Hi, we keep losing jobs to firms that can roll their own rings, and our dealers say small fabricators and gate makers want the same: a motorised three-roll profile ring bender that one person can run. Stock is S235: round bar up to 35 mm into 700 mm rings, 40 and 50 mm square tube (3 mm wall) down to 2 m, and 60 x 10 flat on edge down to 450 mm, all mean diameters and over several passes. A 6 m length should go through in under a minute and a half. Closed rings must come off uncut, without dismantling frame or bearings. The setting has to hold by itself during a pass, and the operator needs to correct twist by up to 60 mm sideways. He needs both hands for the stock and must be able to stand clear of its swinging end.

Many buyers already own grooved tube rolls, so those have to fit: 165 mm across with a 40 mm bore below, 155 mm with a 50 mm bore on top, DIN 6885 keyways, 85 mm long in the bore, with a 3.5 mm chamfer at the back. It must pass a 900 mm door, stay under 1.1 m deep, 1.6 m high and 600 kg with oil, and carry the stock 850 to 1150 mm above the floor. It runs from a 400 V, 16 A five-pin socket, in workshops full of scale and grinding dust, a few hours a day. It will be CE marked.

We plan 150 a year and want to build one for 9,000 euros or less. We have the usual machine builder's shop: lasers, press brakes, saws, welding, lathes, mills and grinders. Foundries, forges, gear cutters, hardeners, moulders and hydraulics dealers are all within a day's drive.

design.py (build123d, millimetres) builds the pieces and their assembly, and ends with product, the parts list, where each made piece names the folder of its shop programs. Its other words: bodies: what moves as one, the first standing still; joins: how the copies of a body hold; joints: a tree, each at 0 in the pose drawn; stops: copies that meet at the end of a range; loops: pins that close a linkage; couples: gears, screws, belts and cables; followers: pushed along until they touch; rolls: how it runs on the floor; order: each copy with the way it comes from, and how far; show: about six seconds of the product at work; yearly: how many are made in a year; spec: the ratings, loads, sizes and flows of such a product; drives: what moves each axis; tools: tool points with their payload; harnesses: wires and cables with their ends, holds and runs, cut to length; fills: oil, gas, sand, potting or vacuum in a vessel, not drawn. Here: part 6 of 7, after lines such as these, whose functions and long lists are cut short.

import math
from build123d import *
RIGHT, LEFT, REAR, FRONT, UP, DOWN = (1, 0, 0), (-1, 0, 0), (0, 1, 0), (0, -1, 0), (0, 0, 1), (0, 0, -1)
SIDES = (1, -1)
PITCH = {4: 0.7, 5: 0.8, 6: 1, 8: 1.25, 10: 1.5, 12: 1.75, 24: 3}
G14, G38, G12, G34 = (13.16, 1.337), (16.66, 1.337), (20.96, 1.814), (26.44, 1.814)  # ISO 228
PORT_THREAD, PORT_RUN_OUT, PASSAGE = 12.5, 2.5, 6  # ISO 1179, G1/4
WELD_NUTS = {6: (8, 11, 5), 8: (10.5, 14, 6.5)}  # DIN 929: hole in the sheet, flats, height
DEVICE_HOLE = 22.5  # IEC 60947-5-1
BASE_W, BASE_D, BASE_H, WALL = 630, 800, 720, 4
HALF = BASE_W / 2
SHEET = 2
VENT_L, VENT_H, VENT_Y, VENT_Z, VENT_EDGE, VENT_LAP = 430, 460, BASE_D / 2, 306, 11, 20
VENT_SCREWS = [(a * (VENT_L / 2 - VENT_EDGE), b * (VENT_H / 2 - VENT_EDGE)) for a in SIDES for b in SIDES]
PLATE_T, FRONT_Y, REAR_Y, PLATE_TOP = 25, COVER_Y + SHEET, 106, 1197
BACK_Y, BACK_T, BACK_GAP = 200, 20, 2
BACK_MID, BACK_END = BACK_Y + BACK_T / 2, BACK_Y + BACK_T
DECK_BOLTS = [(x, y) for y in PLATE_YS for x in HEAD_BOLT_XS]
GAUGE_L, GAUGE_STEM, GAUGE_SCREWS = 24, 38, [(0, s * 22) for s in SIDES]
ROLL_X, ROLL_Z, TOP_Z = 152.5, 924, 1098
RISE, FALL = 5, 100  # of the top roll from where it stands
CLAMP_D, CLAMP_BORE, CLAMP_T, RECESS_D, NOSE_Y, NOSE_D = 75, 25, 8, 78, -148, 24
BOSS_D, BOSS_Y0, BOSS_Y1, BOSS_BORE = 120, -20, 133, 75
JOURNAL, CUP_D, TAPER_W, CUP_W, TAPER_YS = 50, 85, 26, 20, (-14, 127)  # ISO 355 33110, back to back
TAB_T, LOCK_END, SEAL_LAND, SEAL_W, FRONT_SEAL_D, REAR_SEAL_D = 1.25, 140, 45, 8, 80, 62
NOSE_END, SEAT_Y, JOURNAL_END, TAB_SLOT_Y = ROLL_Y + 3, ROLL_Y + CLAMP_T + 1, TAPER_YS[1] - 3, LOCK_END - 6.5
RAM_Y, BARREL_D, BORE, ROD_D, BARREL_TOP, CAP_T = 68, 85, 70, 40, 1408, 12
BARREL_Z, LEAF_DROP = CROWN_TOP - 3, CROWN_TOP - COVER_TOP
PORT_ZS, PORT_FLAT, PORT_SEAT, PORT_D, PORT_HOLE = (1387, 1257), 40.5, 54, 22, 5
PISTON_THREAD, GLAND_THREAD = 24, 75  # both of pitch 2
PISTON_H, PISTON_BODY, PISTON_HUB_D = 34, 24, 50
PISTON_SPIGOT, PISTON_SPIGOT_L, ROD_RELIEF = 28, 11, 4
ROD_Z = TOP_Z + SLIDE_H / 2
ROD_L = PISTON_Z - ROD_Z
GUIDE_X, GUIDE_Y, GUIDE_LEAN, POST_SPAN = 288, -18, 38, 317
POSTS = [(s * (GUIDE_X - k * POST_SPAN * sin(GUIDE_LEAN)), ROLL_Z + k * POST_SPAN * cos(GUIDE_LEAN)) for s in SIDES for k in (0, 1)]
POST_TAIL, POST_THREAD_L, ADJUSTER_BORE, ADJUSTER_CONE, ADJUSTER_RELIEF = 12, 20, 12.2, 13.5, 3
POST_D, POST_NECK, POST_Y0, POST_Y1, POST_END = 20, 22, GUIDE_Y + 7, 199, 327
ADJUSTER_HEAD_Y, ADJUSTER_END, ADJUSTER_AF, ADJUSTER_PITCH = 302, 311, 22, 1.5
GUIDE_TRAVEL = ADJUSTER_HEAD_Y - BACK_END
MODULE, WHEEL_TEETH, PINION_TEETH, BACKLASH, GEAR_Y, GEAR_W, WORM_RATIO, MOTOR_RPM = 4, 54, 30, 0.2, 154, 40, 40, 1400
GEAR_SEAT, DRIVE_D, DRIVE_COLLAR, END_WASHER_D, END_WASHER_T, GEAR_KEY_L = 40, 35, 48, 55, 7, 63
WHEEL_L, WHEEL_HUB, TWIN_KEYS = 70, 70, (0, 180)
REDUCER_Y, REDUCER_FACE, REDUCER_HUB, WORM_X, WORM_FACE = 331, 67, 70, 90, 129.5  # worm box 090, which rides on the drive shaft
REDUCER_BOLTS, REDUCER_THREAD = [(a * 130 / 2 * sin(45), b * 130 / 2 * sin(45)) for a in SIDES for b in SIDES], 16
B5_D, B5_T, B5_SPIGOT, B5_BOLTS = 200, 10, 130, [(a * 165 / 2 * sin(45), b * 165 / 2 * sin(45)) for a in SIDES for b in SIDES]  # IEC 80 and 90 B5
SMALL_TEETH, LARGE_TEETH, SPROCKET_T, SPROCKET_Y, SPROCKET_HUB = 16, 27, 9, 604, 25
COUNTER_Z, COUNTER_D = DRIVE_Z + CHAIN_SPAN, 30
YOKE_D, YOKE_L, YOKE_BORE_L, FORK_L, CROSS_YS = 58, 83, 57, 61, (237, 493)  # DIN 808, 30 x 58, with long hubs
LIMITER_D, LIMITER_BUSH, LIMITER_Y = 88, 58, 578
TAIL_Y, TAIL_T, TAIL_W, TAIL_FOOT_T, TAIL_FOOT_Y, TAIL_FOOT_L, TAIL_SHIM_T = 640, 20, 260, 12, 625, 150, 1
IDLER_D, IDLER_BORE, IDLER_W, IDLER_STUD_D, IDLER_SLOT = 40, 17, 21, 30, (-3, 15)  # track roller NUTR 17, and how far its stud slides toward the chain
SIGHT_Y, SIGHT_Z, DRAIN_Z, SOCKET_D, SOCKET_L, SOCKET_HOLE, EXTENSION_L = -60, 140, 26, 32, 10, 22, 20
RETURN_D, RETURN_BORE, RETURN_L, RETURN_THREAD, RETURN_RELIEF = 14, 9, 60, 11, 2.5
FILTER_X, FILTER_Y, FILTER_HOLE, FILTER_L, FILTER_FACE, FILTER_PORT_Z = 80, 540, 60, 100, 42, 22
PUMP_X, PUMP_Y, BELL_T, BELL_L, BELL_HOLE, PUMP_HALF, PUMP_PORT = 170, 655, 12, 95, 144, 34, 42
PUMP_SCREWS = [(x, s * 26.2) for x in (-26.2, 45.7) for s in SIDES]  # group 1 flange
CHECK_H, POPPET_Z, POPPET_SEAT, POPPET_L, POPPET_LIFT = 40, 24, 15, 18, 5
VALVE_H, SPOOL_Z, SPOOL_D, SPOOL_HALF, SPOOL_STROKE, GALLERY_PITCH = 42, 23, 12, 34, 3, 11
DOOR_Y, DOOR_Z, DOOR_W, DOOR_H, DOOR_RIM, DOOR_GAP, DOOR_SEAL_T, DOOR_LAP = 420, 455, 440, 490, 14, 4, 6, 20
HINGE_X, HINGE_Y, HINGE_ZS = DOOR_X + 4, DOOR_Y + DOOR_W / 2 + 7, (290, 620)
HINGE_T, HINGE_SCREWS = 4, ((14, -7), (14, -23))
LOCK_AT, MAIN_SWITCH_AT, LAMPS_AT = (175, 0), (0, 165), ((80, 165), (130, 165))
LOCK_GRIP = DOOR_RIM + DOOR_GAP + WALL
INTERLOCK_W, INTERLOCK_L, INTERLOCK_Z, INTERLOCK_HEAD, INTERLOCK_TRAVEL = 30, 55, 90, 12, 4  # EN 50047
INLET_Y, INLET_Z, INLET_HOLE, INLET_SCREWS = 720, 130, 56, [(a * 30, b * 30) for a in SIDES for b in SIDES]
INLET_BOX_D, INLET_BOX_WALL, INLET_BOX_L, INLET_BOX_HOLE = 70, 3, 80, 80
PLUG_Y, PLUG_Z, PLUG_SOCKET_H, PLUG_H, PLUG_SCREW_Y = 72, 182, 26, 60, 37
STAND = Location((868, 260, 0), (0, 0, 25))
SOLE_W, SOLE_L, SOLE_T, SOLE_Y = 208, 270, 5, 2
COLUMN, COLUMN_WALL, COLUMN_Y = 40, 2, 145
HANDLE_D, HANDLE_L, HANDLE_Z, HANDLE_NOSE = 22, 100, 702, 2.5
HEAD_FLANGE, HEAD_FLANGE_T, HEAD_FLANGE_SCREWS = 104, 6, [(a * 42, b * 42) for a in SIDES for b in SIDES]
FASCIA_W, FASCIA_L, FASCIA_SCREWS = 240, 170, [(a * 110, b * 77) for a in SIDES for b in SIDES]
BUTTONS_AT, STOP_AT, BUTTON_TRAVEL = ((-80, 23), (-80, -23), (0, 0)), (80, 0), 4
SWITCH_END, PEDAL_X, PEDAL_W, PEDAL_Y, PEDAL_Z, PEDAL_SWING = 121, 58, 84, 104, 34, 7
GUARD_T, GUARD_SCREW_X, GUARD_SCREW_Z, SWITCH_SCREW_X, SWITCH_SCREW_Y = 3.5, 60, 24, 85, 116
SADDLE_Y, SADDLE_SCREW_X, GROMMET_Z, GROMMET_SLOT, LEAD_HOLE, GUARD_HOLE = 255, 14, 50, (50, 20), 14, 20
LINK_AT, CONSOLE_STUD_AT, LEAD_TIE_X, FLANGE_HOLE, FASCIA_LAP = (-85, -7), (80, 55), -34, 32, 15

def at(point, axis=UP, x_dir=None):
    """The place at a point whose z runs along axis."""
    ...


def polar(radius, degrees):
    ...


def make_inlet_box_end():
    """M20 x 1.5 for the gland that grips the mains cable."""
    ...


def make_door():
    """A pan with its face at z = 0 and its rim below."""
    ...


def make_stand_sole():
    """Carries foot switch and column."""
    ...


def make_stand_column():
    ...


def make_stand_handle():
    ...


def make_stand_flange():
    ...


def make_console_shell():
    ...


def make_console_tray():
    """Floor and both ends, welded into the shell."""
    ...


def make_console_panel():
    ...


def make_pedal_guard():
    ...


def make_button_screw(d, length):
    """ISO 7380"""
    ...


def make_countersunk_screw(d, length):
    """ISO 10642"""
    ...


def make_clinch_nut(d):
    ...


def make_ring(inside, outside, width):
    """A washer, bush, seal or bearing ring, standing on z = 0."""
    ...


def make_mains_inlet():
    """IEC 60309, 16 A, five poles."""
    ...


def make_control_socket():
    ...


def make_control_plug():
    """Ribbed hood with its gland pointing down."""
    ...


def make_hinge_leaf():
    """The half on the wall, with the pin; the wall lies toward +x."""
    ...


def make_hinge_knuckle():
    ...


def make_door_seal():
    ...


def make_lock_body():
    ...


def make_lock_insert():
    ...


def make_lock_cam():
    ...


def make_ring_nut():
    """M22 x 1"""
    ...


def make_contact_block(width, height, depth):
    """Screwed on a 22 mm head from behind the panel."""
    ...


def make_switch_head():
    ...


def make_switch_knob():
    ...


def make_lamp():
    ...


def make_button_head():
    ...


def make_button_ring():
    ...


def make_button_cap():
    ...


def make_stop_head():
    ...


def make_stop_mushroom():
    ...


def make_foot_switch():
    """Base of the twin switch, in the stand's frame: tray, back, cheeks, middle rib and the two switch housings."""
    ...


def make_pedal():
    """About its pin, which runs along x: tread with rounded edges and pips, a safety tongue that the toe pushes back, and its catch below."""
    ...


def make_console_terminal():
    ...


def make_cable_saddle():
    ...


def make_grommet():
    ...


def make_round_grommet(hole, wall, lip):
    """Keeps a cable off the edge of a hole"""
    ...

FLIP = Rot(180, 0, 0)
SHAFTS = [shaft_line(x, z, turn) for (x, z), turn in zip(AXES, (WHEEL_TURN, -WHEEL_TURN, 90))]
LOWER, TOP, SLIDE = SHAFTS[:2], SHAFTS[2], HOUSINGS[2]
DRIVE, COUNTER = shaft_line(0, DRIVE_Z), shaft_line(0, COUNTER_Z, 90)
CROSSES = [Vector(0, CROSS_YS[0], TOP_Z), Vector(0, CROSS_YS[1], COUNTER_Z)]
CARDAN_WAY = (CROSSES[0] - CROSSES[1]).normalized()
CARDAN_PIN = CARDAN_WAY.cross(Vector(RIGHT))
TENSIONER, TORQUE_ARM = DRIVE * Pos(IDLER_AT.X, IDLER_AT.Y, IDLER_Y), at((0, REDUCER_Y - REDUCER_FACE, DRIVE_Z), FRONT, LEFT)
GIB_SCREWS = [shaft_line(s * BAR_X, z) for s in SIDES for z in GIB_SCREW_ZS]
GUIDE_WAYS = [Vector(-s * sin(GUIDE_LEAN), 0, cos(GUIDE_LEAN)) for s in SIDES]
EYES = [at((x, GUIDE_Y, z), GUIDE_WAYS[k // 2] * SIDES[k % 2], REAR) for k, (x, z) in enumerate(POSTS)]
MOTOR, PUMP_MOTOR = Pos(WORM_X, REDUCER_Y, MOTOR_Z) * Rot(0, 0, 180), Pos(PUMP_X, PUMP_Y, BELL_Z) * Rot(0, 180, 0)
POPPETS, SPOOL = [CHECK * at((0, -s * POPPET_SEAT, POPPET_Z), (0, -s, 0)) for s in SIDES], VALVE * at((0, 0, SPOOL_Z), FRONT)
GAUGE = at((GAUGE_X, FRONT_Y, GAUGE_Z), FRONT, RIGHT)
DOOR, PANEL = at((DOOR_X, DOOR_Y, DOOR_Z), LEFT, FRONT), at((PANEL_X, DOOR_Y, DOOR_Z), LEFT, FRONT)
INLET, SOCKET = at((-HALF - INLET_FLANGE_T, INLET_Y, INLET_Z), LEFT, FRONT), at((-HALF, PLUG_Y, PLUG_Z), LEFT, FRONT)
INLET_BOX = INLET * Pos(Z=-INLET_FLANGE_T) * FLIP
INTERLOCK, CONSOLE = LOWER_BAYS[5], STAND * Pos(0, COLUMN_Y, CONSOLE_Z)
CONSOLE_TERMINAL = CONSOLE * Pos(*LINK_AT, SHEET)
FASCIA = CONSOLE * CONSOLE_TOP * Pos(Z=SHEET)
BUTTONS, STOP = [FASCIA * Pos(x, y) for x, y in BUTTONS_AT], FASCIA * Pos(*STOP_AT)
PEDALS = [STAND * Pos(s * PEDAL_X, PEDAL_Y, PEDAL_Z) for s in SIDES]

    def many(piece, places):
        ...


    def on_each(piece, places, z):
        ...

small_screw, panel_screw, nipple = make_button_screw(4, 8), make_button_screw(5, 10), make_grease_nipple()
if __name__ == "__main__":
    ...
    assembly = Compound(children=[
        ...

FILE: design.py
        INLET_BOX * Pos(Z=INLET_BOX_L) * make_inlet_box_end(),  # Inlet box end-1
        INLET * make_mains_inlet(),  # Mains inlet-1
        *many(panel_screw, [INLET * Pos(x, y, 6) for x, y in INLET_SCREWS]),  # Inlet screw
        SOCKET * make_control_socket(),  # Control socket-1
        *many(small_screw, [SOCKET * Pos(0, s * PLUG_SCREW_Y, 4) for s in SIDES]),  # Socket screw
        SOCKET * Pos(Z=PLUG_SOCKET_H) * make_control_plug(),  # Control plug-1
        DOOR * make_door(),  # Door-1
        DOOR * Pos(Z=-DOOR_RIM - DOOR_GAP) * make_door_seal(),  # Door seal-1
        *many(make_hinge_leaf(), [Pos(HINGE_X, HINGE_Y, z) for z in HINGE_ZS]),  # Hinge leaf
        *many(panel_screw, [at((-HALF - HINGE_T, HINGE_Y + y, level + z), LEFT) for level in HINGE_ZS for y, z in HINGE_SCREWS]),  # Hinge screw
        *many(make_hinge_knuckle(), [Pos(HINGE_X, HINGE_Y, z) for z in HINGE_ZS]),  # Hinge knuckle
        DOOR * Pos(*LOCK_AT) * make_lock_body(),  # Lock body-1
        DOOR * Pos(*LOCK_AT) * make_lock_insert(),  # Lock insert-1
        DOOR * Pos(*LOCK_AT, -LOCK_GRIP) * make_lock_cam(),  # Lock cam-1
        DOOR * Pos(*LOCK_AT, -LOCK_GRIP - 4) * FLIP * panel_screw,  # Cam screw-1
        DOOR * Pos(*MAIN_SWITCH_AT) * make_switch_head(),  # Switch head-1
        DOOR * Pos(*MAIN_SWITCH_AT) * make_switch_knob(),  # Switch knob-1
        DOOR * Pos(*MAIN_SWITCH_AT, -SHEET) * make_contact_block(50, 56, 58),  # Main switch-1
        *many(make_lamp(), [DOOR * Pos(x, y) for x, y in LAMPS_AT]),  # Lamp
        *many(make_ring_nut(), [DOOR * Pos(x, y, -SHEET) for x, y in (LOCK_AT, *LAMPS_AT)]),  # Ring nut

        STAND * make_stand_sole(),  # Stand sole-1
        STAND * Pos(0, COLUMN_Y, SOLE_T) * make_stand_column(),  # Stand column-1
        STAND * at((0, COLUMN_Y - COLUMN / 2, HANDLE_Z), FRONT) * make_stand_handle(),  # Stand handle-1
        CONSOLE * make_stand_flange(),  # Stand flange-1
        CONSOLE * make_round_grommet(FLANGE_HOLE, HEAD_FLANGE_T, 1.5),  # Flange grommet-1
        STAND * at((0, COLUMN_Y - COLUMN / 2, GUARD_SCREW_Z), FRONT) * make_round_grommet(LEAD_HOLE, COLUMN_WALL, 0.75),  # Lead grommet-1
        CONSOLE * make_console_shell(),  # Console shell-1
        CONSOLE * make_console_tray(),  # Console tray-1
        CONSOLE_TERMINAL * make_console_terminal(),  # Console terminal-1
        *many(make_button_screw(6, 16), [CONSOLE * Pos(x, y, SHEET) for x, y in HEAD_FLANGE_SCREWS]),  # Console screw
        FASCIA * make_console_panel(),  # Console panel-1
        *many(make_clinch_nut(4), [FASCIA * Pos(x, y, -2 * SHEET) * FLIP for x, y in FASCIA_SCREWS]),  # Panel nut
        *many(small_screw, [FASCIA * Pos(x, y) for x, y in FASCIA_SCREWS]),  # Panel screw
        *many(button_head := make_button_head(), BUTTONS[:2]),  # Feed button head
        *many(button_ring := make_button_ring(), BUTTONS[:2]),  # Feed button ring
        *many(button_cap := make_button_cap(), BUTTONS[:2]),  # Feed button cap
        BUTTONS[2] * button_head,  # Start button head-1
        BUTTONS[2] * button_ring,  # Start button ring-1
        BUTTONS[2] * button_cap,  # Start button cap-1
        STOP * make_ring(DEVICE_HOLE, 60, 0.5),  # Stop disc-1
        STOP * make_stop_head(),  # Stop head-1
        STOP * make_stop_mushroom(),  # Stop mushroom-1
        *on_each(make_contact_block(30, 40, 42), BUTTONS, -SHEET),  # Contact block
        STOP * Pos(Z=-SHEET) * make_contact_block(30, 40, 42),  # Stop block-1
        STAND * make_foot_switch(),  # Foot switch-1
        *many(make_pedal(), PEDALS),  # Pedal
        *many(make_countersunk_screw(5, 12), [STAND * Pos(s * SWITCH_SCREW_X, SWITCH_SCREW_Y) * FLIP for s in SIDES]),  # Foot switch screw
        STAND * make_pedal_guard(),  # Pedal guard-1
        *many(panel_screw, [STAND * at((s * GUARD_SCREW_X, SWITCH_END + GUARD_T, GUARD_SCREW_Z), REAR) for s in SIDES]),  # Guard screw
        STAND * at((0, COLUMN_Y + COLUMN / 2, GROMMET_Z), REAR) * make_grommet(),  # Grommet-1
        STAND * Pos(0, SADDLE_Y, SOLE_T) * make_cable_saddle(),  # Cable saddle-1
        *many(make_button_screw(4, 6), [STAND * Pos(s * SADDLE_SCREW_X, SADDLE_Y, SOLE_T + 1.5) for s in SIDES]),  # Saddle screw
    ])


# ---------------------------------------------------------------- product

S235, S355, DC01, C45, CRMO = "mild steel S235", "structural steel S355", "steel DC01", "steel C45", "alloy steel 42CrMo4"
BLUE, PALE, DARK, ORANGE = "#4f86ad paint", "#dfe3ec paint", "#3a3f52 paint", "#f2990f paint"

ZINC, BRIGHT, BLACKENED, ROLL_GREY = "zinc steel", "steel", "blackened steel", "#6b6d7e steel"


def made(material, finish, *names, **more):
    return {name: {"folder": name.lower().replace(" ", "_"), "material": material, "finish": finish, **more} for name in names}


def standard(size, *names):
    return {name: {"bought": size, **({"finish": ZINC} if size.startswith("ISO") else {})} for name in names}


def bought(what, name, grams, finish=BRIGHT, material="steel", *threads):
    return {name: {"bought": what, "finish": finish, "material": material, "grams": grams, **({"threads": list(threads)} if threads else {})}}


def male(size, start, end):
    """A thread of size (diameter, pitch) between two points, or two heights on z."""
    start, end = ([0, 0, p] if isinstance(p, (int, float)) else list(p) for p in (start, end))
    return {"male": True, "d": size[0], "pitch": size[1], "from": start, "to": end}


def female(size, start, end):
    return {**male(size, start, end), "male": False}


def n(name, first, last=None):
    """The copies of a piece from 1 to first, or from first to last."""
    return [f"{name}-{k}" for k in (range(first, last + 1) if last else range(1, first + 1))]


def each(k, *names):
    return [f"{name}-{k}" for name in names]


def spot(place, *point):
    return list((place * Pos(*point)).position) if point else list(place.position)


def way(place, direction=UP):
    return list((place * Pos(*direction)).position - place.position)


def put(copies, side=None, travel=0):
    step = {"put": [copies] if isinstance(copies, str) else copies}
    return {**step, "from": list(side), "travel": travel} if side else step


def led(copies, *moves):
    """Put in by several straight moves, which are given from the place outward."""
    return {**put(copies), "path": [list(move) for move in moves if any(move)]}


def inside(copies, start, *moves, level=400):
    """Led from start, by these moves, out through the opening behind the vent panel."""
    end = sum((Vector(move) for move in moves), Vector(start))
    return led(copies, *moves, (0, 0, level - end.Z), (0, 300 - end.Y, 0), (BASE_W + 50, 0, 0))


def group(name, *steps_):
    return {"group": name, "steps": list(steps_)}


def joint(name, kind, on, moves, point, axis, span=None, **more):
    return {"name": name, "type": kind, "on": on, "moves": moves, "at": list(point), "axis": list(axis), **({"range": span} if span else {}), **more}


M22, M8, M10 = (22, 1), (8, PITCH[8]), (10, PITCH[10])
REDUCER = "worm gearbox size 090, reducer 40:1, hollow shaft 35, shaft mounted, input IEC 90 B5"
ROLL_MOTOR = "three-phase brake motor IEC 90L B5, 400 V 1.5 kW 1400 rpm, spring-set brake 16 N m fed from its terminals"
OIL_MOTOR = "three-phase motor IEC 80 B5, 400 V 0.75 kW 1400 rpm"
CARDAN, TAPERED = "telescopic cardan shaft DIN 808, long hubs, bores 30, 58 across", "tapered roller bearing 33110, 50 x 85 x 26"
GEAR_PUMP, MANOMETER = "gear pump group 1, 1.6 cc, 210 bar", "pressure gauge 63, 250 bar, G1/4 at the back"
FEED_BUTTON, START_BUTTON, STOP_BUTTON = "push button 22 mm, black", "push button 22 mm, green", "emergency stop button 22 mm, mushroom 40, latching"
FOOT_SWITCH, CHAIN_TENSIONER = "twin foot switch 24 V 3 A, spring return", "track roller NUTR 17, 17 x 40 x 21"
PILOT_CHECK, SPOOL_VALVE = "twin pilot-operated check valve, NG6 sandwich", "4/3 solenoid valve NG6, open centre, spring centred, 24 V AC 40 VA, with plugs"
DOOR_SWITCH = "position switch EN 50047 with sprung plunger, 24 V 6 A"
GAUGE_HOSE = "gauge hose DN2, 400 bar, 230 long, with swivel elbow G1/4 and standpipe 8L"

pieces = {
    **made(S235, BLUE, "Base front", "Base back", "Deck", "Base floor", "Anchor foot", "Hood rail", "Switch box", "Box roof", "Gland plate", "Plate boss", "Inlet flange", "Inlet box", "Inlet box end"),
    **made(DC01, BLUE, "Head cover", "Head lid", "Hatch"),
    **made(DC01, PALE, "Vent panel", "Hood shell", "Hood end", "Right pocket", "Left pocket", "Pocket floor", "Door", "Console shell", "Console tray"),
    **made(S355, DARK, "Front plate", "Rear plate", "Head rib", "Tail plate", "Tail foot", "Tail gusset", "Tail tube", "Cylinder barrel", "Cylinder cap"),
    **made(S355, DARK, "Port boss", threads=[female(G14, 0, PORT_SEAT - PORT_FLAT)]),
    **made(S355, BRIGHT, "Bearing tube"),
    **made(S355, BLUE, "Back plate", threads=[female((POST_D, ADJUSTER_PITCH), (x, 0, z - BASE_H), (x, BACK_T, z - BASE_H)) for x, z in POSTS]),
    **made(S355, DARK, "Cylinder plate", threads=[female((GLAND_THREAD, 2), 0, BARREL_Z - PLATE_TOP)]),
    **made("bronze CuSn12", "#8d8794 bronze", "Guide strip"),
    **made("phosphor bronze", "bronze", "Wear pad"),
    **made(C45, BRIGHT, "Way liner", "Way gib", "Shoulder ring"),
    **made(CRMO, BRIGHT, "Lower shaft", "Top shaft", threads=[male((NOSE_D, PITCH[NOSE_D]), NOSE_Y, NOSE_END), male((JOURNAL, 1.5), TAPER_YS[1], LOCK_END)]),
    **made(CRMO, ROLL_GREY, *(f"{roll} {piece}" for roll in ("Lower", "Top") for piece in ("outer disc", "inner disc", "wide spacer", "middle spacer", "narrow spacer"))),
    **made(C45, ZINC, "Clamp washer", "End washer", "Stay", "Arm spacer", "Tensioner stud", "Manifold"),
    **made(C45, BRIGHT, "Front cap", "Rear cap", "Gear wheel", "Pinion", "Drive shaft", "Small sprocket", "Large sprocket", "Countershaft", "Bearing sleeve"),
    **made(C45, BLACKENED, "Slide", "Slide shoe", "Slide front cap", "Slide rear cap", "Rod flange"),
    **made(DC01, BLACKENED, "Slide shutter", "Shutter leaf"),
    **made("ductile iron GJS-600", "cast iron", "Gland", threads=[male((GLAND_THREAD, 2), 0, BARREL_Z - PLATE_TOP)]),
    **made("ductile iron GJS-600", "cast iron", "Piston", threads=[female((PISTON_THREAD, 2), PISTON_SPIGOT_L + 2, PISTON_H)]),
    **made(C45, "chrome", "Piston rod", threads=[male((PISTON_THREAD, 2), ROD_L + PISTON_SPIGOT_L + ROD_RELIEF, ROD_L + PISTON_H - 1)]),
    **made(C45, ROLL_GREY, "Guide roller"),
    **made(S355, ZINC, "Guide eye", "Guide post"),
    **made(C45, BRIGHT, "Guide screw", threads=[male((POST_D, ADJUSTER_PITCH), POST_Y1, ADJUSTER_HEAD_Y - ADJUSTER_RELIEF)]),
    **made(S235, DARK, "Tank shell", "Tank end", "Tank face", "Tank socket", "Tank skid", "Tank rim", "Tank lid", "Clamp bar"),
    **made(S235, DARK, "Stand sole", "Stand column", "Stand handle", "Stand flange"),
    **made("rubber NBR", "black rubber", "Tank gasket", "Bell gasket", "Manifold gasket"),
    **made("felt", "grey felt", "Way wiper"),
    **made(S235, ZINC, "Feed line", "Lift line", "Pump line", "Return line", "Bearing retainer", "Gib sleeve"),
    **made(S235, BRIGHT, "Tank baffle"),
    **made(S235, BRIGHT, "Return pipe", threads=[male(G14, RETURN_RELIEF, RETURN_THREAD)]),
    **made("galvanised steel DX51D", ZINC, "Mounting plate", "Interlock bracket", "Wiper keeper", "Tail shim", "Cover shim", "Cheek shim"),
    **made("aluminium 5052-H32", "aluminium", "Console panel"),
    **made("aluminium A356", ORANGE, "Pedal guard"),

    **standard("ISO7380 M6x12", "Vent screw", "Cover screw", "Hood screw", "Hatch screw", "Mounting plate screw"),
    **standard("ISO7380 M6x16", "Console screw"),
    **standard("ISO7380 M5x16", "Wiper screw"),
    **standard("ISO7380 M5x10", "Switchgear screw", "Inlet screw", "Inlet flange screw", "Guard screw", "Cam screw", "Hinge screw"),
    **standard("ISO7380 M4x8", "Socket screw", "Panel screw", "Gauge screw"),
    **standard("ISO7380 M4x6", "Saddle screw"),
    **standard("ISO4762 M12x110", "Stay screw"),
    **standard("ISO4762 M12x65", "Arm screw"),
    **standard("ISO4762 M12x45", "Rib screw"),
    **standard("ISO4762 M10x50", "Shoe screw"),
    **standard("ISO4762 M10x40", "Cylinder plate screw"),
    **standard("ISO4762 M6x80", "Manifold screw"),
    **standard("ISO4762 M6x25", "Pump screw"),
    **standard("ISO4762 M6x20", "Tank screw"),
    **standard("ISO4762 M6x16", "Filter screw", "Liner screw"),
    **standard("ISO4762 M5x90", "Valve screw"),
    **standard("ISO4762 M4x35", "Interlock screw"),
    **standard("ISO4017 M12x30", "Deck bolt"),
    **standard("ISO4017 M10x80", "Tensioner bolt"),
    **standard("ISO4017 M10x130", "Gib screw"),
    **standard("ISO4017 M10x35", "Pump motor bolt"),
    **standard("ISO4017 M10x25", "Motor bolt", "Tail bolt"),
    **standard("ISO4017 M10x20", "Reducer bolt"),
    **standard("ISO4017 M8x40", "Clamp bolt"),
    **standard("ISO4017 M8x16", "Skid bolt"),
    **standard("ISO10642 M10x25", "End screw"),
    **standard("ISO10642 M8x25", "Rod flange screw"),
    **standard("ISO10642 M6x30", "Rear cap screw"),
    **standard("ISO10642 M6x20", "Cap screw"),
    **standard("ISO10642 M5x12", "Foot switch screw", "Pad screw", "Retainer screw"),
    **standard("ISO10642 M4x20", "Strip screw"),
    **standard("ISO4026 M8x10", "Hub set screw"),
    **standard("ISO4026 M6x6", "Gallery plug"),
    **standard("ISO4026 M5x10", "Piston set screw"),
    **standard("ISO2338 12x40", "Rib dowel"),
    **standard("ISO2338 8x20", "Tail dowel"),
    **standard("ISO4032 M24", "Roll nut"),
    **standard("ISO4032 M10", "Gib nut", "Tensioner nut"),
    **standard("ISO4032 M6", "Earth nut"),
    **standard("ISO7040 M12", "Guide nut"),
    **standard("CLINCH M6", "Lid nut", "Hatch nut"),
    **standard("CLINCH M4", "Panel nut"),
    **standard("BEARING 6208", "Pinion bearing inner", "Pinion bearing outer"),
    **standard("BEARING 6206", "Tail bearing inner", "Tail bearing outer"),
    **standard("ORING 64.5x3", "Gland O ring"),
    **standard("ORING 24.5x2", "Piston O ring"),
    **standard("ORING 64x2.5", "Filter O ring"),
    **standard("ORING 9.25x1.78", "Valve O ring"),
    **bought("hexagon weld nut DIN 929 M8", "Floor nut", 6, BLUE, "steel", female(M8, -0.5, WELD_NUTS[8][2])),
    **bought("hexagon weld nut DIN 929 M6", "Vent nut", 3, BLUE, "steel", female((6, 1), -0.5, WELD_NUTS[6][2])),
    **bought("lock washer DIN 7980 10", "Cylinder plate washer", 2, ZINC), **bought("thick washer DIN 7349 10.5 x 25 x 4", "Tensioner washer", 12, ZINC),
    **bought(TAPERED, "Bearing cone", 390), **bought(TAPERED, "Bearing cup", 200),
    **bought("tab washer MB10", "Tab washer", 16),
    **bought("lock nut KM10", "Lock nut", 140, BRIGHT, "steel", female((JOURNAL, 1.5), 0, 11)),
    **bought("lip seal NBR 65 x 80 x 8", "Front seal", 22, "black rubber", "rubber NBR"),
    **bought("lip seal NBR 45 x 62 x 8", "Rear seal", 17, "black rubber", "rubber NBR"),
    **bought("wiper 40 x 48 x 5", "Rod wiper", 4, "black rubber", "rubber PU"),
    **bought("rod lip seal 40 x 48 x 6", "Rod seal", 4, "blue rubber", "rubber PU"),
    **bought("double-acting piston seal 70 x 58 x 10", "Piston seal", 14, "blue rubber", "rubber PU"),
    **bought("key DIN 6885 AB 12 x 8 x 77", "Lower roll key", 56), **bought("key DIN 6885 AB 14 x 9 x 77", "Top roll key", 73),
    **bought("key DIN 6885 A 12 x 8 x 63", "Wheel key", 45), **bought("key DIN 6885 A 10 x 8 x 50", "Pinion key", 30),
    **bought("key DIN 6885 A 10 x 8 x 100", "Reducer key", 61), **bought("key DIN 6885 A 10 x 8 x 32", "Sprocket key", 19),
    **bought("key DIN 6885 A 8 x 7 x 50", "Limiter key", 21), **bought("key DIN 6885 A 8 x 7 x 50", "Yoke key", 21),
    **bought("bronze bush ISO 4379 16 x 20 x 25", "Roller bush", 24, "bronze", "bronze"),
    **bought("grease nipple DIN 3405 A M6", "Grease nipple", 3, ZINC, "steel", male((6, 1), 0, -5.5)),
    **bought("grease nipple DIN 71412 A M6", "Tube nipple", 4, ZINC, "steel", male((6, 1), 0, -5.5)),
    **bought("grease nipple DIN 71412 C M6, 90 degrees", "Angle nipple", 9, ZINC, "steel", male((6, 1), 0, -5.5)),
    "Circlip": {"bought": "circlip DIN 471 30 x 1.5", "finish": BLACKENED, "material": "spring steel", "grams": 3.3, "flexible": True},
    **bought("shaft collar DIN 705 A 35", "Shaft collar", 180, ZINC, "steel", female(M8, (DRIVE_D / 2, 0, 8), (28, 0, 8))),

    **bought(REDUCER, "Reducer", 8000, "#aab2bd paint", "aluminium", *(female(M10, (WORM_X + x, y, -WORM_FACE), (WORM_X + x, y, 16 - WORM_FACE)) for x, y in B5_BOLTS),
             *(female(M10, (x, -REDUCER_FACE, z), (x, REDUCER_THREAD - REDUCER_FACE, z)) for x, z in REDUCER_BOLTS)),
    **bought("torque arm 200 with rubber bush, for a worm box 090", "Torque arm", 1100, ZINC),
    **bought(REDUCER, "Reducer wheel", 3500), **bought(REDUCER, "Reducer worm", 1500),
    **bought(ROLL_MOTOR, "Roll motor", 18000, "#aab2bd paint", "aluminium"), **bought(ROLL_MOTOR, "Roll motor shaft", 360),
    **bought("roller chain 10B-1, 46 links", "Chain", 680, BLACKENED),
    **bought(CHAIN_TENSIONER, "Tensioner", 70), **bought(CHAIN_TENSIONER, "Tensioner roller", 80),
    **bought("hub of a friction torque limiter size 2, 400 N m, bore 30", "Limiter hub", 1200, BLACKENED, "steel",
             male((55, 1.5), LIMITER_Y - SPROCKET_Y, -3), female(M8, (COUNTER_D / 2 + 3.3, 0, 20), (LIMITER_D / 2, 0, 20))),
    **bought("spring nut of a friction torque limiter size 2, set to 180 N m", "Limiter nut", 450, BLACKENED, "steel", female((55, 1.5), -24, -12)),
    **bought(CARDAN, "Cardan yoke", 970, BLACKENED, "steel", female(M8, (COUNTER_D / 2 + 3.3, 0, YOKE_L - YOKE_BORE_L / 2), (YOKE_D / 2, 0, YOKE_L - YOKE_BORE_L / 2))),
    **bought(CARDAN, "Cardan cross", 190), **bought(CARDAN, "Cardan sleeve", 1800, BLACKENED), **bought(CARDAN, "Cardan spline", 1400),

    **bought(OIL_MOTOR, "Pump motor", 9200, "#aab2bd paint", "aluminium"), **bought(OIL_MOTOR, "Pump motor shaft", 210),
    **bought("bell housing IEC 80 B5 to pump group 1", "Bell housing", 1000, "aluminium", "aluminium", *(female((6, 1), (x, y, -BELL_L), (x, y, 10 - BELL_L)) for x, y in PUMP_SCREWS)),
    **bought("jaw coupling size 19, bores 19 and 12", "Coupling", 190, "aluminium", "aluminium"),
    **bought(GEAR_PUMP, "Pump", 950, "aluminium", "aluminium", female(G14, (0, -PUMP_HALF, -PUMP_PORT), (0, 13 - PUMP_HALF, -PUMP_PORT)),
             female(G38, (0, PUMP_HALF, -PUMP_PORT), (0, PUMP_HALF - 13, -PUMP_PORT))),
    **bought(GEAR_PUMP, "Pump shaft", 60),
    **bought("suction strainer 90 um with elbow G3/8", "Strainer", 180, ZINC, "steel", male(G38, 0, -12)),
    **bought("tank-top return filter 25 um, 15 l/min, with bypass, G1/4", "Return filter", 350, "aluminium", "aluminium",
             female(G14, (-FILTER_FACE, 0, FILTER_PORT_Z), (PORT_THREAD - FILTER_FACE, 0, FILTER_PORT_Z)), female(G14, -FILTER_L, PORT_THREAD - FILTER_L)),
    **bought("filler breather G3/4", "Breather", 40, "black plastic", "PA6", male(G34, 0, -12)),
    **bought("oil sight glass G1/2", "Sight glass", 18, "aluminium", "aluminium", male(G12, 0, -10)),
    **bought("thread extension G1/2 x 20 with hexagon socket", "Drain extension", 65, ZINC, "steel", male(G12, 0, -SOCKET_L), female(G12, EXTENSION_L - PORT_THREAD, EXTENSION_L)),
    **bought("screw plug DIN 906 G1/2", "Drain plug", 19, ZINC, "steel", male(G12, 0, -8)),
    **bought("relief valve cartridge 08, set to 150 bar", "Relief valve", 150, ZINC, "steel", male((19.05, 1.588), 0, -11)),
    **bought(PILOT_CHECK, "Check valve", 885, BLACKENED), **bought(PILOT_CHECK, "Check poppet", 7),
    **bought(SPOOL_VALVE, "Solenoid valve", 1870, BLACKENED), **bought(SPOOL_VALVE, "Valve spool", 27),
    **bought("half of a twin pipe clamp 2 x 8", "Line clamp", 15, "green plastic", "PP"), **bought("cover plate for a twin pipe clamp", "Clamp cover", 35, ZINC),
    **bought("straight cutting-ring union 8L G1/4", "Straight union", 50, ZINC, "steel", male(G14, 0, -12)),
    **bought("adjustable elbow cutting-ring union 8L G1/4", "Elbow union", 85, ZINC, "steel", male(G14, 0, -12)),
    **bought("hydraulic hose DN6 2SC, 400 bar, 620 long, standpipe ends 8L", "Feed hose", 210, "black rubber", "rubber NBR"),
    **bought("hydraulic hose DN6 2SC, 400 bar, 540 long, standpipe ends 8L", "Lift hose", 220, "black rubber", "rubber NBR"),
    **bought("cutting-ring tee 8L", "Line tee", 95, ZINC), **bought("straight cutting-ring coupler 8L", "Line coupler", 65, ZINC),
    **bought(GAUGE_HOSE, "Gauge union", 45, ZINC, "steel", female(G14, 0, 12)), **bought(GAUGE_HOSE, "Gauge hose", 18, "black rubber", "rubber PU"),
    **bought("panel clamp for a gauge 63", "Gauge clamp", 28, ZINC),
    **bought(MANOMETER, "Gauge case", 190, "stainless steel", "stainless steel", male(G14, -GAUGE_STEM, -GAUGE_STEM - 12),
             *(female((4, 0.7), (x, y, -GAUGE_L), (x, y, 7 - GAUGE_L)) for x, y in GAUGE_SCREWS)),
    **bought(MANOMETER, "Gauge dial", 7, "white paint", "aluminium"), **bought(MANOMETER, "Gauge hand", 1, "black paint", "aluminium"),
    **bought(MANOMETER, "Gauge glass", 6, "clear", "PC"),

    **bought("DIN rail 35 x 7.5", "Din rail", 90, ZINC),
    **bought("slotted wire duct 40 x 60 with cover, 390 long", "Wire duct", 150, "grey plastic", "PVC"),
    **bought("slotted wire duct 40 x 60 with cover, 150 long", "Riser duct", 60, "grey plastic", "PVC"),
    **bought("self-adhesive cable tie mount 28 x 28", "Tie mount", 2, "white plastic", "PA6"),
    **bought("earth weld stud ISO 13918 M6 x 16", "Earth stud", 4, "copper", "steel", male((6, 1), 1, 16)),
    **bought("serrated lock washer DIN 6798 A 6.4", "Earth washer", 0.3, ZINC),
    **bought("earth terminal 2.5 mm2, rail clip", "Earth terminal", 15, "green plastic", "PA6 V0"),
    **bought("self-adhesive terminal block 3 x 2.5 mm2", "Console terminal", 8, "white plastic", "PA6 V0"),
    **bought("control transformer 400 V to 24 V, 100 VA", "Transformer", 2000, "dark grey paint"),
    **bought("three-pole fuse holder 10 x 38 with fuses 10 A aM, 400 V, rail clip", "Fuse holder", 190, "light grey plastic", "PA6 V0"),
    **bought("three-pole fuse holder 10 x 38 with fuses, one 4 A gG and two 1 A aM, 400 V, rail clip", "Control fuse holder", 190, "light grey plastic", "PA6 V0"),
    **bought(DOOR_SWITCH, "Interlock switch", 60, "red plastic", "PA6 V0"), **bought(DOOR_SWITCH, "Interlock plunger", 9),
    **bought("contactor 400 V 12 A, coil 24 V AC, auxiliary contact 1 NO, rail clip", "Line contactor", 325, "dark grey plastic", "PA6 V0"),
    **bought("contactor 400 V 18 A for inching and reversing, coil 24 V AC, auxiliary contact 1 NC, rail clip", "Contactor", 330, "dark grey plastic", "PA6 V0"),
    **bought("electronic overload relay 400 V, 1 to 4 A, rail clip", "Overload relay", 170, "dark grey plastic", "PA6 V0"),
    **bought("terminal strip 8 x 2.5 mm2 with earth terminals, 400 V, rail clip", "Terminal strip", 80, "grey plastic", "PA6 V0"),
    **bought("cable gland M20 for cable 6", "Valve cable gland", 12, "grey plastic", "PA6", male((20, 1.5), 0, -8)),
    **bought("cable gland M20 for cable 8", "Power cable gland", 12, "grey plastic", "PA6", male((20, 1.5), 0, -8)),
    **bought("cable gland M20 for cable 11", "Control cable gland", 12, "grey plastic", "PA6", male((20, 1.5), 0, -8)),
    **bought("appliance inlet IEC 60309, 400 V 16 A, five poles", "Mains inlet", 130, "red plastic", "PA6 V0"),
    **bought("heavy-duty socket size 10 A, ten poles and earth, in a bulkhead housing", "Control socket", 110, "#c4c9d6 paint", "aluminium"),
    **bought("heavy-duty plug size 10 A, ten poles and earth, in a side-entry hood", "Control plug", 160, "#c4c9d6 paint", "aluminium"),
    **bought("foam door seal, self-adhesive", "Door seal", 30, "black rubber", "foam"),
    **bought("pin hinge 60, screw-on leaf, weld-on knuckle", "Hinge leaf", 60, ZINC), **bought("pin hinge 60, screw-on leaf, weld-on knuckle", "Hinge knuckle", 22, PALE),
    **bought("quarter-turn lock 22", "Lock body", 45, "chrome", "zinc", male(M22, 0, -20)), **bought("cam 35 for a quarter-turn lock", "Lock cam", 21, ZINC),
    **bought("quarter-turn lock 22", "Lock insert", 19, "chrome", "zinc", female((5, 0.8), -LOCK_GRIP - 3.5, 7.5 - LOCK_GRIP)),
    **bought("padlockable rotary switch handle 22 mm", "Switch head", 35, "yellow plastic", "PA6 V0", male(M22, 0, -14)),
    **bought("padlockable rotary switch handle 22 mm", "Switch knob", 25, "red plastic", "PA6 V0"),
    **bought("three-pole main switch 400 V 20 A", "Main switch", 130, "dark grey plastic", "PA6 V0", female(M22, 0, -14)),
    **bought("pilot lamp 22 mm, LED 24 V 0.5 W", "Lamp", 20, "white plastic", "PC", male(M22, 0, -14)),
    **bought("ring nut M22 x 1", "Ring nut", 8, ZINC, "steel", female(M22, 0, -5)),

    **bought(FEED_BUTTON, "Feed button head", 10, "black plastic", "PA6", male(M22, 0, -14)),
    **bought(FEED_BUTTON, "Feed button ring", 3, "chrome", "zinc"), **bought(FEED_BUTTON, "Feed button cap", 3, "black plastic", "PA6"),
    **bought(START_BUTTON, "Start button head", 10, "black plastic", "PA6", male(M22, 0, -14)),
    **bought(START_BUTTON, "Start button ring", 3, "chrome", "zinc"), **bought(START_BUTTON, "Start button cap", 3, "#8fd08a plastic", "PC"),
    **bought(STOP_BUTTON, "Stop head", 14, "black plastic", "PA6", male(M22, 0, -14)), **bought(STOP_BUTTON, "Stop mushroom", 16, "#e5304a plastic", "PA6"),
    **bought("yellow backing disc 60", "Stop disc", 2, "#e6c95c plastic", "PVC"),
    **bought("switch contact block 24 V 3 A, 1 NO + 1 NC, with holder", "Contact block", 25, "dark grey plastic", "PA6", female(M22, 0, -14)),
    **bought("switch contact block 24 V 3 A, 2 NC with positive opening, with holder", "Stop block", 25, "dark grey plastic", "PA6", female(M22, 0, -14)),
    **bought(FOOT_SWITCH, "Foot switch", 650, "#5b5f70 paint", "aluminium",
             *(female((5, 0.8), (s * SWITCH_SCREW_X, SWITCH_SCREW_Y, SOLE_T), (s * SWITCH_SCREW_X, SWITCH_SCREW_Y, SOLE_T + 9)) for s in SIDES),
             *(female((5, 0.8), (s * GUARD_SCREW_X, SWITCH_END, GUARD_SCREW_Z), (s * GUARD_SCREW_X, SWITCH_END - 8, GUARD_SCREW_Z)) for s in SIDES)),
    **bought(FOOT_SWITCH, "Pedal", 90, "#666a7c plastic", "PA6-GF30"),
    **bought("oblong grommet 50 x 20", "Grommet", 3, "black rubber", "rubber"),
    **bought("grommet for a hole 32 in 6 thick", "Flange grommet", 2, "black rubber", "rubber"),
    **bought("grommet for a hole 14 in 2 thick", "Lead grommet", 1, "black rubber", "rubber"),
    **bought("cable saddle clamp 11", "Cable saddle", 7, ZINC),
}


def roll_body(k):
    row, j = ("Lower", k) if k < 3 else ("Top", 1)
    stack = [f"{row} {piece}-{j}" for piece in ("shaft", "roll key", "inner disc", "wide spacer", "middle spacer", "narrow spacer", "outer disc")]
    tail = [*each(k, "Gear wheel", "End washer", "End screw"), *n("Wheel key", 2 * k - 1, 2 * k)] if k < 3 else each(1, "Cardan yoke", "Yoke key", "Hub set screw")
    return [*stack, *each(k, "Clamp washer", "Roll nut", "Shoulder ring", "Tab washer", "Lock nut"), *n("Bearing cone", 2 * k - 1, 2 * k), *tail]


GUIDES = {"right": 1, "left": 2}
PUSHED = {"up button": ("Feed button", 1), "down button": ("Feed button", 2), "start button": ("Start button", 1)}
bodies = {
    "frame": ["Base front-1"],  # with the chain, which runs, and the control stand, which is carried about
    "right roll": roll_body(1), "left roll": roll_body(2), "top roll": roll_body(3),
    "slide": [*each(1, "Slide", "Slide front cap", "Slide rear cap", "Slide shutter", "Rod flange", "Piston rod", "Piston", "Piston seal", "Piston O ring"),
              *each(3, "Front seal", "Rear seal"), *n("Bearing cup", 5, 6), *n("Cap screw", 9, 12), *n("Rear cap screw", 9, 12), *n("Slide shoe", 2), *n("Shoe screw", 4), *n("Rod flange screw", 4),
              *n("Angle nipple", 3), *n("Way wiper", 4), *n("Wiper keeper", 4), *n("Wiper screw", 8), *n("Gallery plug", 2), "Piston set screw-1",
              *n("Wear pad", 8), *n("Pad screw", 16)],
    "shutter leaf": ["Shutter leaf-1"],
    "drive shaft": [*each(1, "Drive shaft", "Pinion", "Circlip", "Pinion bearing inner", "Reducer wheel", "Reducer key", "Shaft collar", "Small sprocket", "Sprocket key"),
                    *each(3, "End washer", "End screw", "Tail bearing inner"), *n("Pinion key", 2), *n("Hub set screw", 4, 5)],
    "rotor": each(1, "Roll motor shaft", "Reducer worm"),
    "countershaft": [*each(1, "Countershaft", "Bearing sleeve", "Limiter hub", "Limiter nut", "Limiter key", "Large sprocket"), *n("Tail bearing inner", 2),
                     *each(2, "Cardan yoke", "Yoke key"), *n("Hub set screw", 2, 3)],  # the large sprocket slips on the limiter above 180 N m
    "rear cross": ["Cardan cross-2"], "cardan sleeve": ["Cardan sleeve-1"], "cardan spline": ["Cardan spline-1"], "front cross": ["Cardan cross-1"],
    "idler": ["Tensioner roller-1"],
    "pump rotor": each(1, "Pump motor shaft", "Coupling", "Pump shaft"),
    "gauge hand": ["Gauge hand-1"], "spool": ["Valve spool-1"], "feed poppet": ["Check poppet-1"], "lift poppet": ["Check poppet-2"],
    **{f"{side} guide": [copy for name in ("Guide post", "Guide eye", "Grease nipple", "Guide nut") for copy in n(name, 2 * k - 1, 2 * k)] for side, k in GUIDES.items()},
    **{f"{side} roller": [f"Guide roller-{k}", *n("Roller bush", 2 * k - 1, 2 * k)] for side, k in GUIDES.items()},
    **{f"{side} {level} screw": [f"Guide screw-{2 * k - j}"] for side, k in GUIDES.items() for level, j in (("lower", 1), ("upper", 0))},
    "door": [*each(1, "Door", "Lock body", "Switch head", "Main switch"), *n("Hinge knuckle", 2), *n("Lamp", 2), *n("Ring nut", 3),
             *n("Tie mount", 6, 11), *each(2, "Earth stud", "Earth washer", "Earth nut")],
    "door lock": each(1, "Lock insert", "Lock cam", "Cam screw"), "main switch": ["Switch knob-1"], "interlock plunger": ["Interlock plunger-1"],
    **{name: [f"{button} cap-{k}"] for name, (button, k) in PUSHED.items()},
    "stop button": ["Stop mushroom-1"], "right pedal": ["Pedal-1"], "left pedal": ["Pedal-2"],
}


def joined(how, first, *others):
    return [[other, first, how] for other in others]


# Welds between made pieces are MAG fillets or butt seams; those that shut the corners of the head cover and of the door lie within one piece and are not listed
joins = [
    *joined("weld", "Base front-1", "Base back-1", "Deck-1", "Base floor-1", *n("Anchor foot", 2)),
    *joined("weld", "Base back-1", "Deck-1", "Base floor-1", "Switch box-1", *n("Anchor foot", 3, 4)),
    *joined("weld", "Deck-1", *n("Hood rail", 2)),
    *joined("weld", "Base floor-1", *n("Floor nut", 4)), *joined("weld", "Base front-1", *n("Vent nut", 4)),  # on their projections
    *joined("weld", "Switch box-1", "Box roof-1", "Gland plate-1", *n("Plate boss", 4)),
    *joined("weld", "Door-1", *n("Hinge knuckle", 2)), *joined("weld", "Inlet box-1", "Inlet flange-1", "Inlet box end-1"),
    *joined("weld", "Front plate-1", *n("Head rib", 4), *n("Bearing tube", 2), *n("Clamp bar", 2)),
    *([f"Rib dowel-{k}", f"Head rib-{k}", "press"] for k in range(1, 5)),
    *joined("weld", "Hood shell-1", "Hood end-1", "Right pocket-1", "Left pocket-1", *n("Pocket floor", 2)),
    *joined("weld", "Right pocket-1", "Pocket floor-1"), *joined("weld", "Left pocket-1", "Pocket floor-2"),
    *joined("weld", "Cylinder barrel-1", "Cylinder plate-1", "Cylinder cap-1", *n("Port boss", 2)),
    *([f"Guide post-{k}", f"Guide eye-{k}", "weld"] for k in range(1, 5)),
    *joined("weld", "Tail plate-1", "Tail foot-1", "Tail tube-1", *n("Tail gusset", 2)), *joined("weld", "Tail foot-1", *n("Tail gusset", 2)),
    *joined("weld", "Tank shell-1", "Tank end-1", "Tank face-1", "Tank rim-1", *n("Tank skid", 2), "Tank socket-2"), *joined("weld", "Tank face-1", "Tank socket-1"),
    *joined("weld", "Tank rim-1", "Tank end-1", "Tank face-1"), *joined("weld", "Tank baffle-1", "Tank shell-1", "Tank end-1"),
    *joined("weld", "Stand column-1", "Stand sole-1", "Stand handle-1", "Stand flange-1"),
    *joined("weld", "Console shell-1", "Console tray-1"),
    *joined("press", "Head lid-1", *n("Lid nut", 2)), *joined("press", "Hood shell-1", *n("Hatch nut", 4)), *joined("press", "Console shell-1", *n("Panel nut", 4)),
    *(join for k, (housing, shaft, front, rear) in enumerate((each(1, "Bearing tube", "Lower shaft", "Front cap", "Rear cap"), each(2, "Bearing tube", "Lower shaft", "Front cap", "Rear cap"),
                                                             each(1, "Slide", "Top shaft", "Slide front cap", "Slide rear cap")), 1)
      for join in (*joined("press", housing, *n("Bearing cup", 2 * k - 1, 2 * k)), *joined("press", shaft, *n("Bearing cone", 2 * k - 1, 2 * k)),
                   *joined("press", front, f"Front seal-{k}"), *joined("press", rear, f"Rear seal-{k}"))),
    *joined("press", "Gland-1", "Rod wiper-1"), *joined("press", "Deck-1", *n("Tail dowel", 2)),
    *joined("press", "Guide roller-1", *n("Roller bush", 2)), *joined("press", "Guide roller-2", *n("Roller bush", 3, 4)),
    *joined("press", "Drive shaft-1", "Pinion bearing inner-1", "Tail bearing inner-3"), *joined("press", "Countershaft-1", *n("Tail bearing inner", 2)),
    *joined("press", "Drive shaft-1", "Pinion-1"), *([f"Gear wheel-{k}", f"Lower shaft-{k}", "press"] for k in (1, 2)),
    # Each crimp is a cutting ring that the union's nut drives into the tube, and comes apart at that nut
    *joined("crimp", "Feed line-1", "Straight union-1", "Line tee-1"), *joined("crimp", "Lift line-1", "Straight union-2", "Line coupler-1"),
    *joined("crimp", "Gauge hose-1", "Line tee-1", "Gauge union-1"), *joined("crimp", "Pump line-1", *n("Straight union", 3, 4)),
    *joined("crimp", "Feed hose-1", "Straight union-5", "Line tee-1"), *joined("crimp", "Lift hose-1", "Elbow union-1", "Line coupler-1"),
    *joined("crimp", "Return line-1", *n("Straight union", 6, 7)),
    *joined("snap", "Din rail-1", "Fuse holder-1", "Control fuse holder-1", "Line contactor-1", *n("Contactor", 2)),
    *joined("snap", "Din rail-2", *n("Overload relay", 2), *n("Terminal strip", 3), *n("Earth terminal", 2)),
    *joined("glue", "Base back-1", "Door seal-1"), *joined("glue", "Door-1", *n("Tie mount", 6, 11)),  # self-adhesive
    *joined("glue", "Switch box-1", *n("Tie mount", 5)), *joined("glue", "Console tray-1", "Console terminal-1", "Tie mount-12"),
    *([f"Earth stud-{k}", f"{name}-1", "weld"] for k, name in enumerate(("Gland plate", "Door", "Console tray"), 1)),  # by stud gun
    *joined("snap", "Control socket-1", "Control plug-1"),
]

CARDAN_BEND = 24  # as the forks are drawn; the bought joints bend to 45, and the feed bends them 13
joints = [
    joint("rolls", "hinge", "frame", "right roll", spot(SHAFTS[0]), REAR),
    joint("drive shaft", "hinge", "frame", "drive shaft", spot(DRIVE, 0, 0, BACK_MID), REAR),
    joint("left roll", "hinge", "frame", "left roll", spot(SHAFTS[1]), REAR),
    joint("roll motor", "hinge", "frame", "rotor", spot(MOTOR), UP),
    joint("feed", "slide", "frame", "slide", (0, RAM_Y, TOP_Z), DOWN, [-RISE, FALL]),
    joint("shutter leaf", "slide", "frame", "shutter leaf", (0, BOSS_Y1, ROD_Z), DOWN, [-RISE, LEAF_DROP]),
    joint("countershaft", "hinge", "frame", "countershaft", spot(COUNTER, 0, 0, TAIL_Y), REAR),
    joint("top roll", "hinge", "slide", "top roll", spot(TOP), REAR),
    joint("rear cross", "hinge", "countershaft", "rear cross", CROSSES[1], RIGHT, [-CARDAN_BEND, CARDAN_BEND]),
    joint("cardan sleeve", "hinge", "rear cross", "cardan sleeve", CROSSES[1], CARDAN_PIN, [-CARDAN_BEND, CARDAN_BEND]),
    joint("cardan spline", "slide", "cardan sleeve", "cardan spline", (CROSSES[0] + CROSSES[1]) / 2, CARDAN_WAY, [-6, 2]),  # what the feed takes of its longer travel
    joint("front cross", "hinge", "cardan spline", "front cross", CROSSES[0], CARDAN_PIN, [-CARDAN_BEND, CARDAN_BEND]),
    joint("idler", "hinge", "frame", "idler", spot(TENSIONER, 0, 0, IDLER_W / 2), REAR),
    joint("pump", "hinge", "frame", "pump rotor", spot(PUMP_MOTOR), UP),
    joint("gauge", "hinge", "frame", "gauge hand", spot(GAUGE), REAR, [0, 270], holds_by="load"),
    joint("valve", "slide", "frame", "spool", spot(SPOOL), FRONT, [-SPOOL_STROKE, SPOOL_STROKE]),
    # The oil lifts the poppets, and the load holds them on their seats; the valve's own light springs, which shut them first, are left out
    *(joint(f"{line} check", "slide", "frame", f"{line} poppet", spot(place), way(place), [0, POPPET_LIFT], holds_by="load") for line, place in zip(("feed", "lift"), POPPETS)),
    *(j for side, k in GUIDES.items() for j in (
        joint(f"{side} guide", "slide", "frame", f"{side} guide", spot(EYES[2 * k - 2]), FRONT, [0, GUIDE_TRAVEL]),
        joint(f"{side} roller", "hinge", f"{side} guide", f"{side} roller", spot(EYES[2 * k - 2], 0, 0, POST_SPAN / 2), GUIDE_WAYS[k - 1]),
        joint(f"{side} lower screw", "hinge", f"{side} guide", f"{side} lower screw", spot(EYES[2 * k - 2], BACK_END, 0, 0), FRONT),
        joint(f"{side} upper screw", "hinge", f"{side} guide", f"{side} upper screw", spot(EYES[2 * k - 1], BACK_END, 0, 0), FRONT))),
    joint("door", "hinge", "frame", "door", (HINGE_X, HINGE_Y, DOOR_Z), DOWN, [0, 180], after={"door lock": 90}),
    joint("door lock", "hinge", "door", "door lock", spot(DOOR, *LOCK_AT), LEFT, [0, 90]),
    joint("main switch", "hinge", "door", "main switch", spot(DOOR, *MAIN_SWITCH_AT), LEFT, [0, 90]),
    joint("interlock", "slide", "frame", "interlock plunger", spot(INTERLOCK, 0, 0, INTERLOCK_Z + INTERLOCK_L), LEFT, [-2, INTERLOCK_TRAVEL], after={"door lock": 90, "door": 90}),
    *(joint(name, "slide", "frame", name, spot(place), way(place, DOWN), [0, BUTTON_TRAVEL]) for name, place in zip([*PUSHED, "stop button"], [*BUTTONS, STOP])),
    *(joint(f"{side} pedal", "hinge", "frame", f"{side} pedal", spot(place), way(place, RIGHT), [0, PEDAL_SWING]) for side, place in zip(GUIDES, PEDALS)),
]

stops = [
    {"joint": "feed", "at": -RISE, "between": ["Piston-1", "Cylinder cap-1"]},
    {"joint": "feed", "at": FALL, "between": ["Piston-1", "Gland-1"]},
    {"joint": "shutter leaf", "at": LEAF_DROP, "between": ["Shutter leaf-1", "Head lid-1"]},
    *({"joint": f"{side} guide", "at": 0, "between": [f"Guide post-{2 * k}", "Front plate-1"]} for side, k in GUIDES.items()),
    *({"joint": f"{side} guide", "at": GUIDE_TRAVEL, "between": [f"Guide screw-{2 * k}", "Back plate-1"]} for side, k in GUIDES.items()),
]

couples = [
    {"follows": "drive shaft", "drive": "rolls", "ratio": -WHEEL_TEETH / PINION_TEETH, "between": ["Pinion-1", "Gear wheel-1"]},
    {"follows": "left roll", "drive": "drive shaft", "ratio": -PINION_TEETH / WHEEL_TEETH, "between": ["Gear wheel-2", "Pinion-1"]},
    {"follows": "roll motor", "drive": "drive shaft", "ratio": WORM_RATIO, "between": ["Reducer worm-1", "Reducer wheel-1"], "unit": True},
    {"follows": "countershaft", "drive": "drive shaft", "between": ["Large sprocket-1", "Small sprocket-1"], "belt": "Chain-1", "ratio": SMALL_TEETH / LARGE_TEETH},
    {"follows": "idler", "drive": "drive shaft", "between": ["Tensioner roller-1", "Small sprocket-1"], "belt": "Chain-1", "crossed": True},
    *({"follows": f"{side} {level} screw", "drive": f"{side} guide", "ratio": 360 / ADJUSTER_PITCH, "between": [f"Guide screw-{2 * k - j}", "Back plate-1"]}
      for side, k in GUIDES.items() for level, j in (("lower", 1), ("upper", 0))),
]


def shaft_steps(k, shaft, front_cap, *rear_pieces):
    """A roll shaft goes into its housing with both bearings, and the caps close it."""
    return [put(each(2 * k - 1, "Bearing cup", "Bearing cone"), FRONT, 40), put(f"Shoulder ring-{k}", FRONT, 20), put(shaft, FRONT, 260),
            put(each(2 * k, "Bearing cup", "Bearing cone"), REAR, 130), put(f"Tab washer-{k}", REAR, 110), put(f"Lock nut-{k}", REAR, 110),
            put(front_cap, FRONT, 140), put(f"Front seal-{k}", FRONT, 140), put(n("Cap screw", 4 * k - 3, 4 * k), FRONT, 30),
            *(put(piece, REAR, 100) for piece in rear_pieces), put(f"Rear seal-{k}", REAR, 100), put(n("Rear cap screw", 4 * k - 3, 4 * k), REAR, 40)]

def pad_steps(k, side):
    return [put(n("Wear pad", 4 * k - 3, 4 * k), side, 25), put(n("Pad screw", 8 * k - 7, 8 * k), side, 25)]


def wiper_steps(k, side):
    return [*(put(n(name, 2 * k - 1, 2 * k), side, 10) for name in ("Way wiper", "Wiper keeper")), put(n("Wiper screw", 4 * k - 3, 4 * k), side, 25)]


def guide_steps(side, k):
    along = GUIDE_WAYS[k - 1]
    ends = ((2 * k - 1, -along), (2 * k, along))
    return [*(group(f"post {j}", put(f"Guide eye-{j}"), put(f"Guide post-{j}", REAR, 20), put(f"Grease nipple-{j}", out, 15)) for j, out in ends),
            group(f"{side} guide", put(f"Guide roller-{k}"), *(step for j, out in ends for step in (put(f"Roller bush-{j}", out, 35), put(f"@post {j}", out, 35)))),
            put(f"@{side} guide", FRONT, 340)]


def stack_steps(row, count):
    return [put(n(f"{row} {piece}", count), FRONT, 130) for piece in ("inner disc", "narrow spacer", "middle spacer", "wide spacer", "outer disc")]


FACING, BEHIND = way(FASCIA), way(STAND, REAR)
MOTOR_WAY_Y = VENT_Y - VENT_L / 2 + VENT_LAP + B5_D / 2 + 1  # the motors go in at the front of the vent's opening
# Screws in the shafts' ends, the caps and the slide, and all set screws, go in with thread locker; pipe threads and the screws into the tank's lid and rim with sealant.
order = [
    # Base
    group("switch box", put("Switch box-1"), put(n("Plate boss", 4), LEFT, 170), put("Box roof-1", UP, 20), put("Gland plate-1", DOWN, 20),
          put("Earth stud-1", LEFT, 120)),
    group("floor", put("Base floor-1"), put(n("Floor nut", 4), DOWN, 10)),
    put("Base back-1"), put("@switch box", RIGHT, 50),
    put("@floor", (1, -1, 0), 50), put("Deck-1", UP, 30), put("Base front-1", UP, BASE_H + 10),
    *(inside(f"Vent nut-{k}", (HALF, VENT_Y + y, VENT_Z + z), (-15, 0, 0)) for k, (y, z) in enumerate(VENT_SCREWS, 1)),
    put(n("Anchor foot", 2), RIGHT, 20), put(n("Anchor foot", 3, 4), LEFT, 20), put(n("Hood rail", 2), UP, 20),
    put(n("Tie mount", 4), RIGHT, BASE_W), led("Tie mount-5", (0, -30, 0), (-120, 0, 0)),
    led([*n("Valve cable gland", 2), *n("Power cable gland", 3), "Control cable gland-1"], (0, 0, -20), (BASE_W, 0, 0)),
    # Head and lower shafts
    group("head", put("Front plate-1"), put(n("Bearing tube", 2), REAR, 80), put([*n("Head rib", 4), *n("Clamp bar", 2)], REAR, 20),
          put(n("Way liner", 2), REAR, 100), put(n("Liner screw", 6), FRONT, 35),
          put("Rear plate-1", REAR, 40), put(n("Rib screw", 8), REAR, 55), put(n("Rib dowel", 4), REAR, 50),
          put(n("Way gib", 2), DOWN, 460), *(put(n(name, len(GIB_SCREWS)), REAR, 135) for name in ("Gib sleeve", "Gib nut", "Gib screw")),
          put(n("Guide strip", 2), FRONT, 20), put(n("Strip screw", 6), FRONT, 25), put(n("Guide strip", 3, 4), REAR, 20), put(n("Strip screw", 7, 12), REAR, 25)),
    put("@head", UP, 50), *(inside(f"Deck bolt-{k}", (x, y, BASE_H), (0, 0, -50), (-x, 0, 0)) for k, (x, y) in enumerate(DECK_BOLTS, 1)),
    *shaft_steps(1, *each(1, "Lower shaft", "Front cap", "Rear cap")), *shaft_steps(2, *each(2, "Lower shaft", "Front cap", "Rear cap")),
    *(put(f"Wheel key-{2 * k + j}", way(shaft, polar(1, turn)), 15) for k, shaft in enumerate(LOWER) for j, turn in enumerate(TWIN_KEYS, 1)),
    put(n("Gear wheel", 2), REAR, 80), put(n("End washer", 2), REAR, 20), put(n("End screw", 2), REAR, 35),
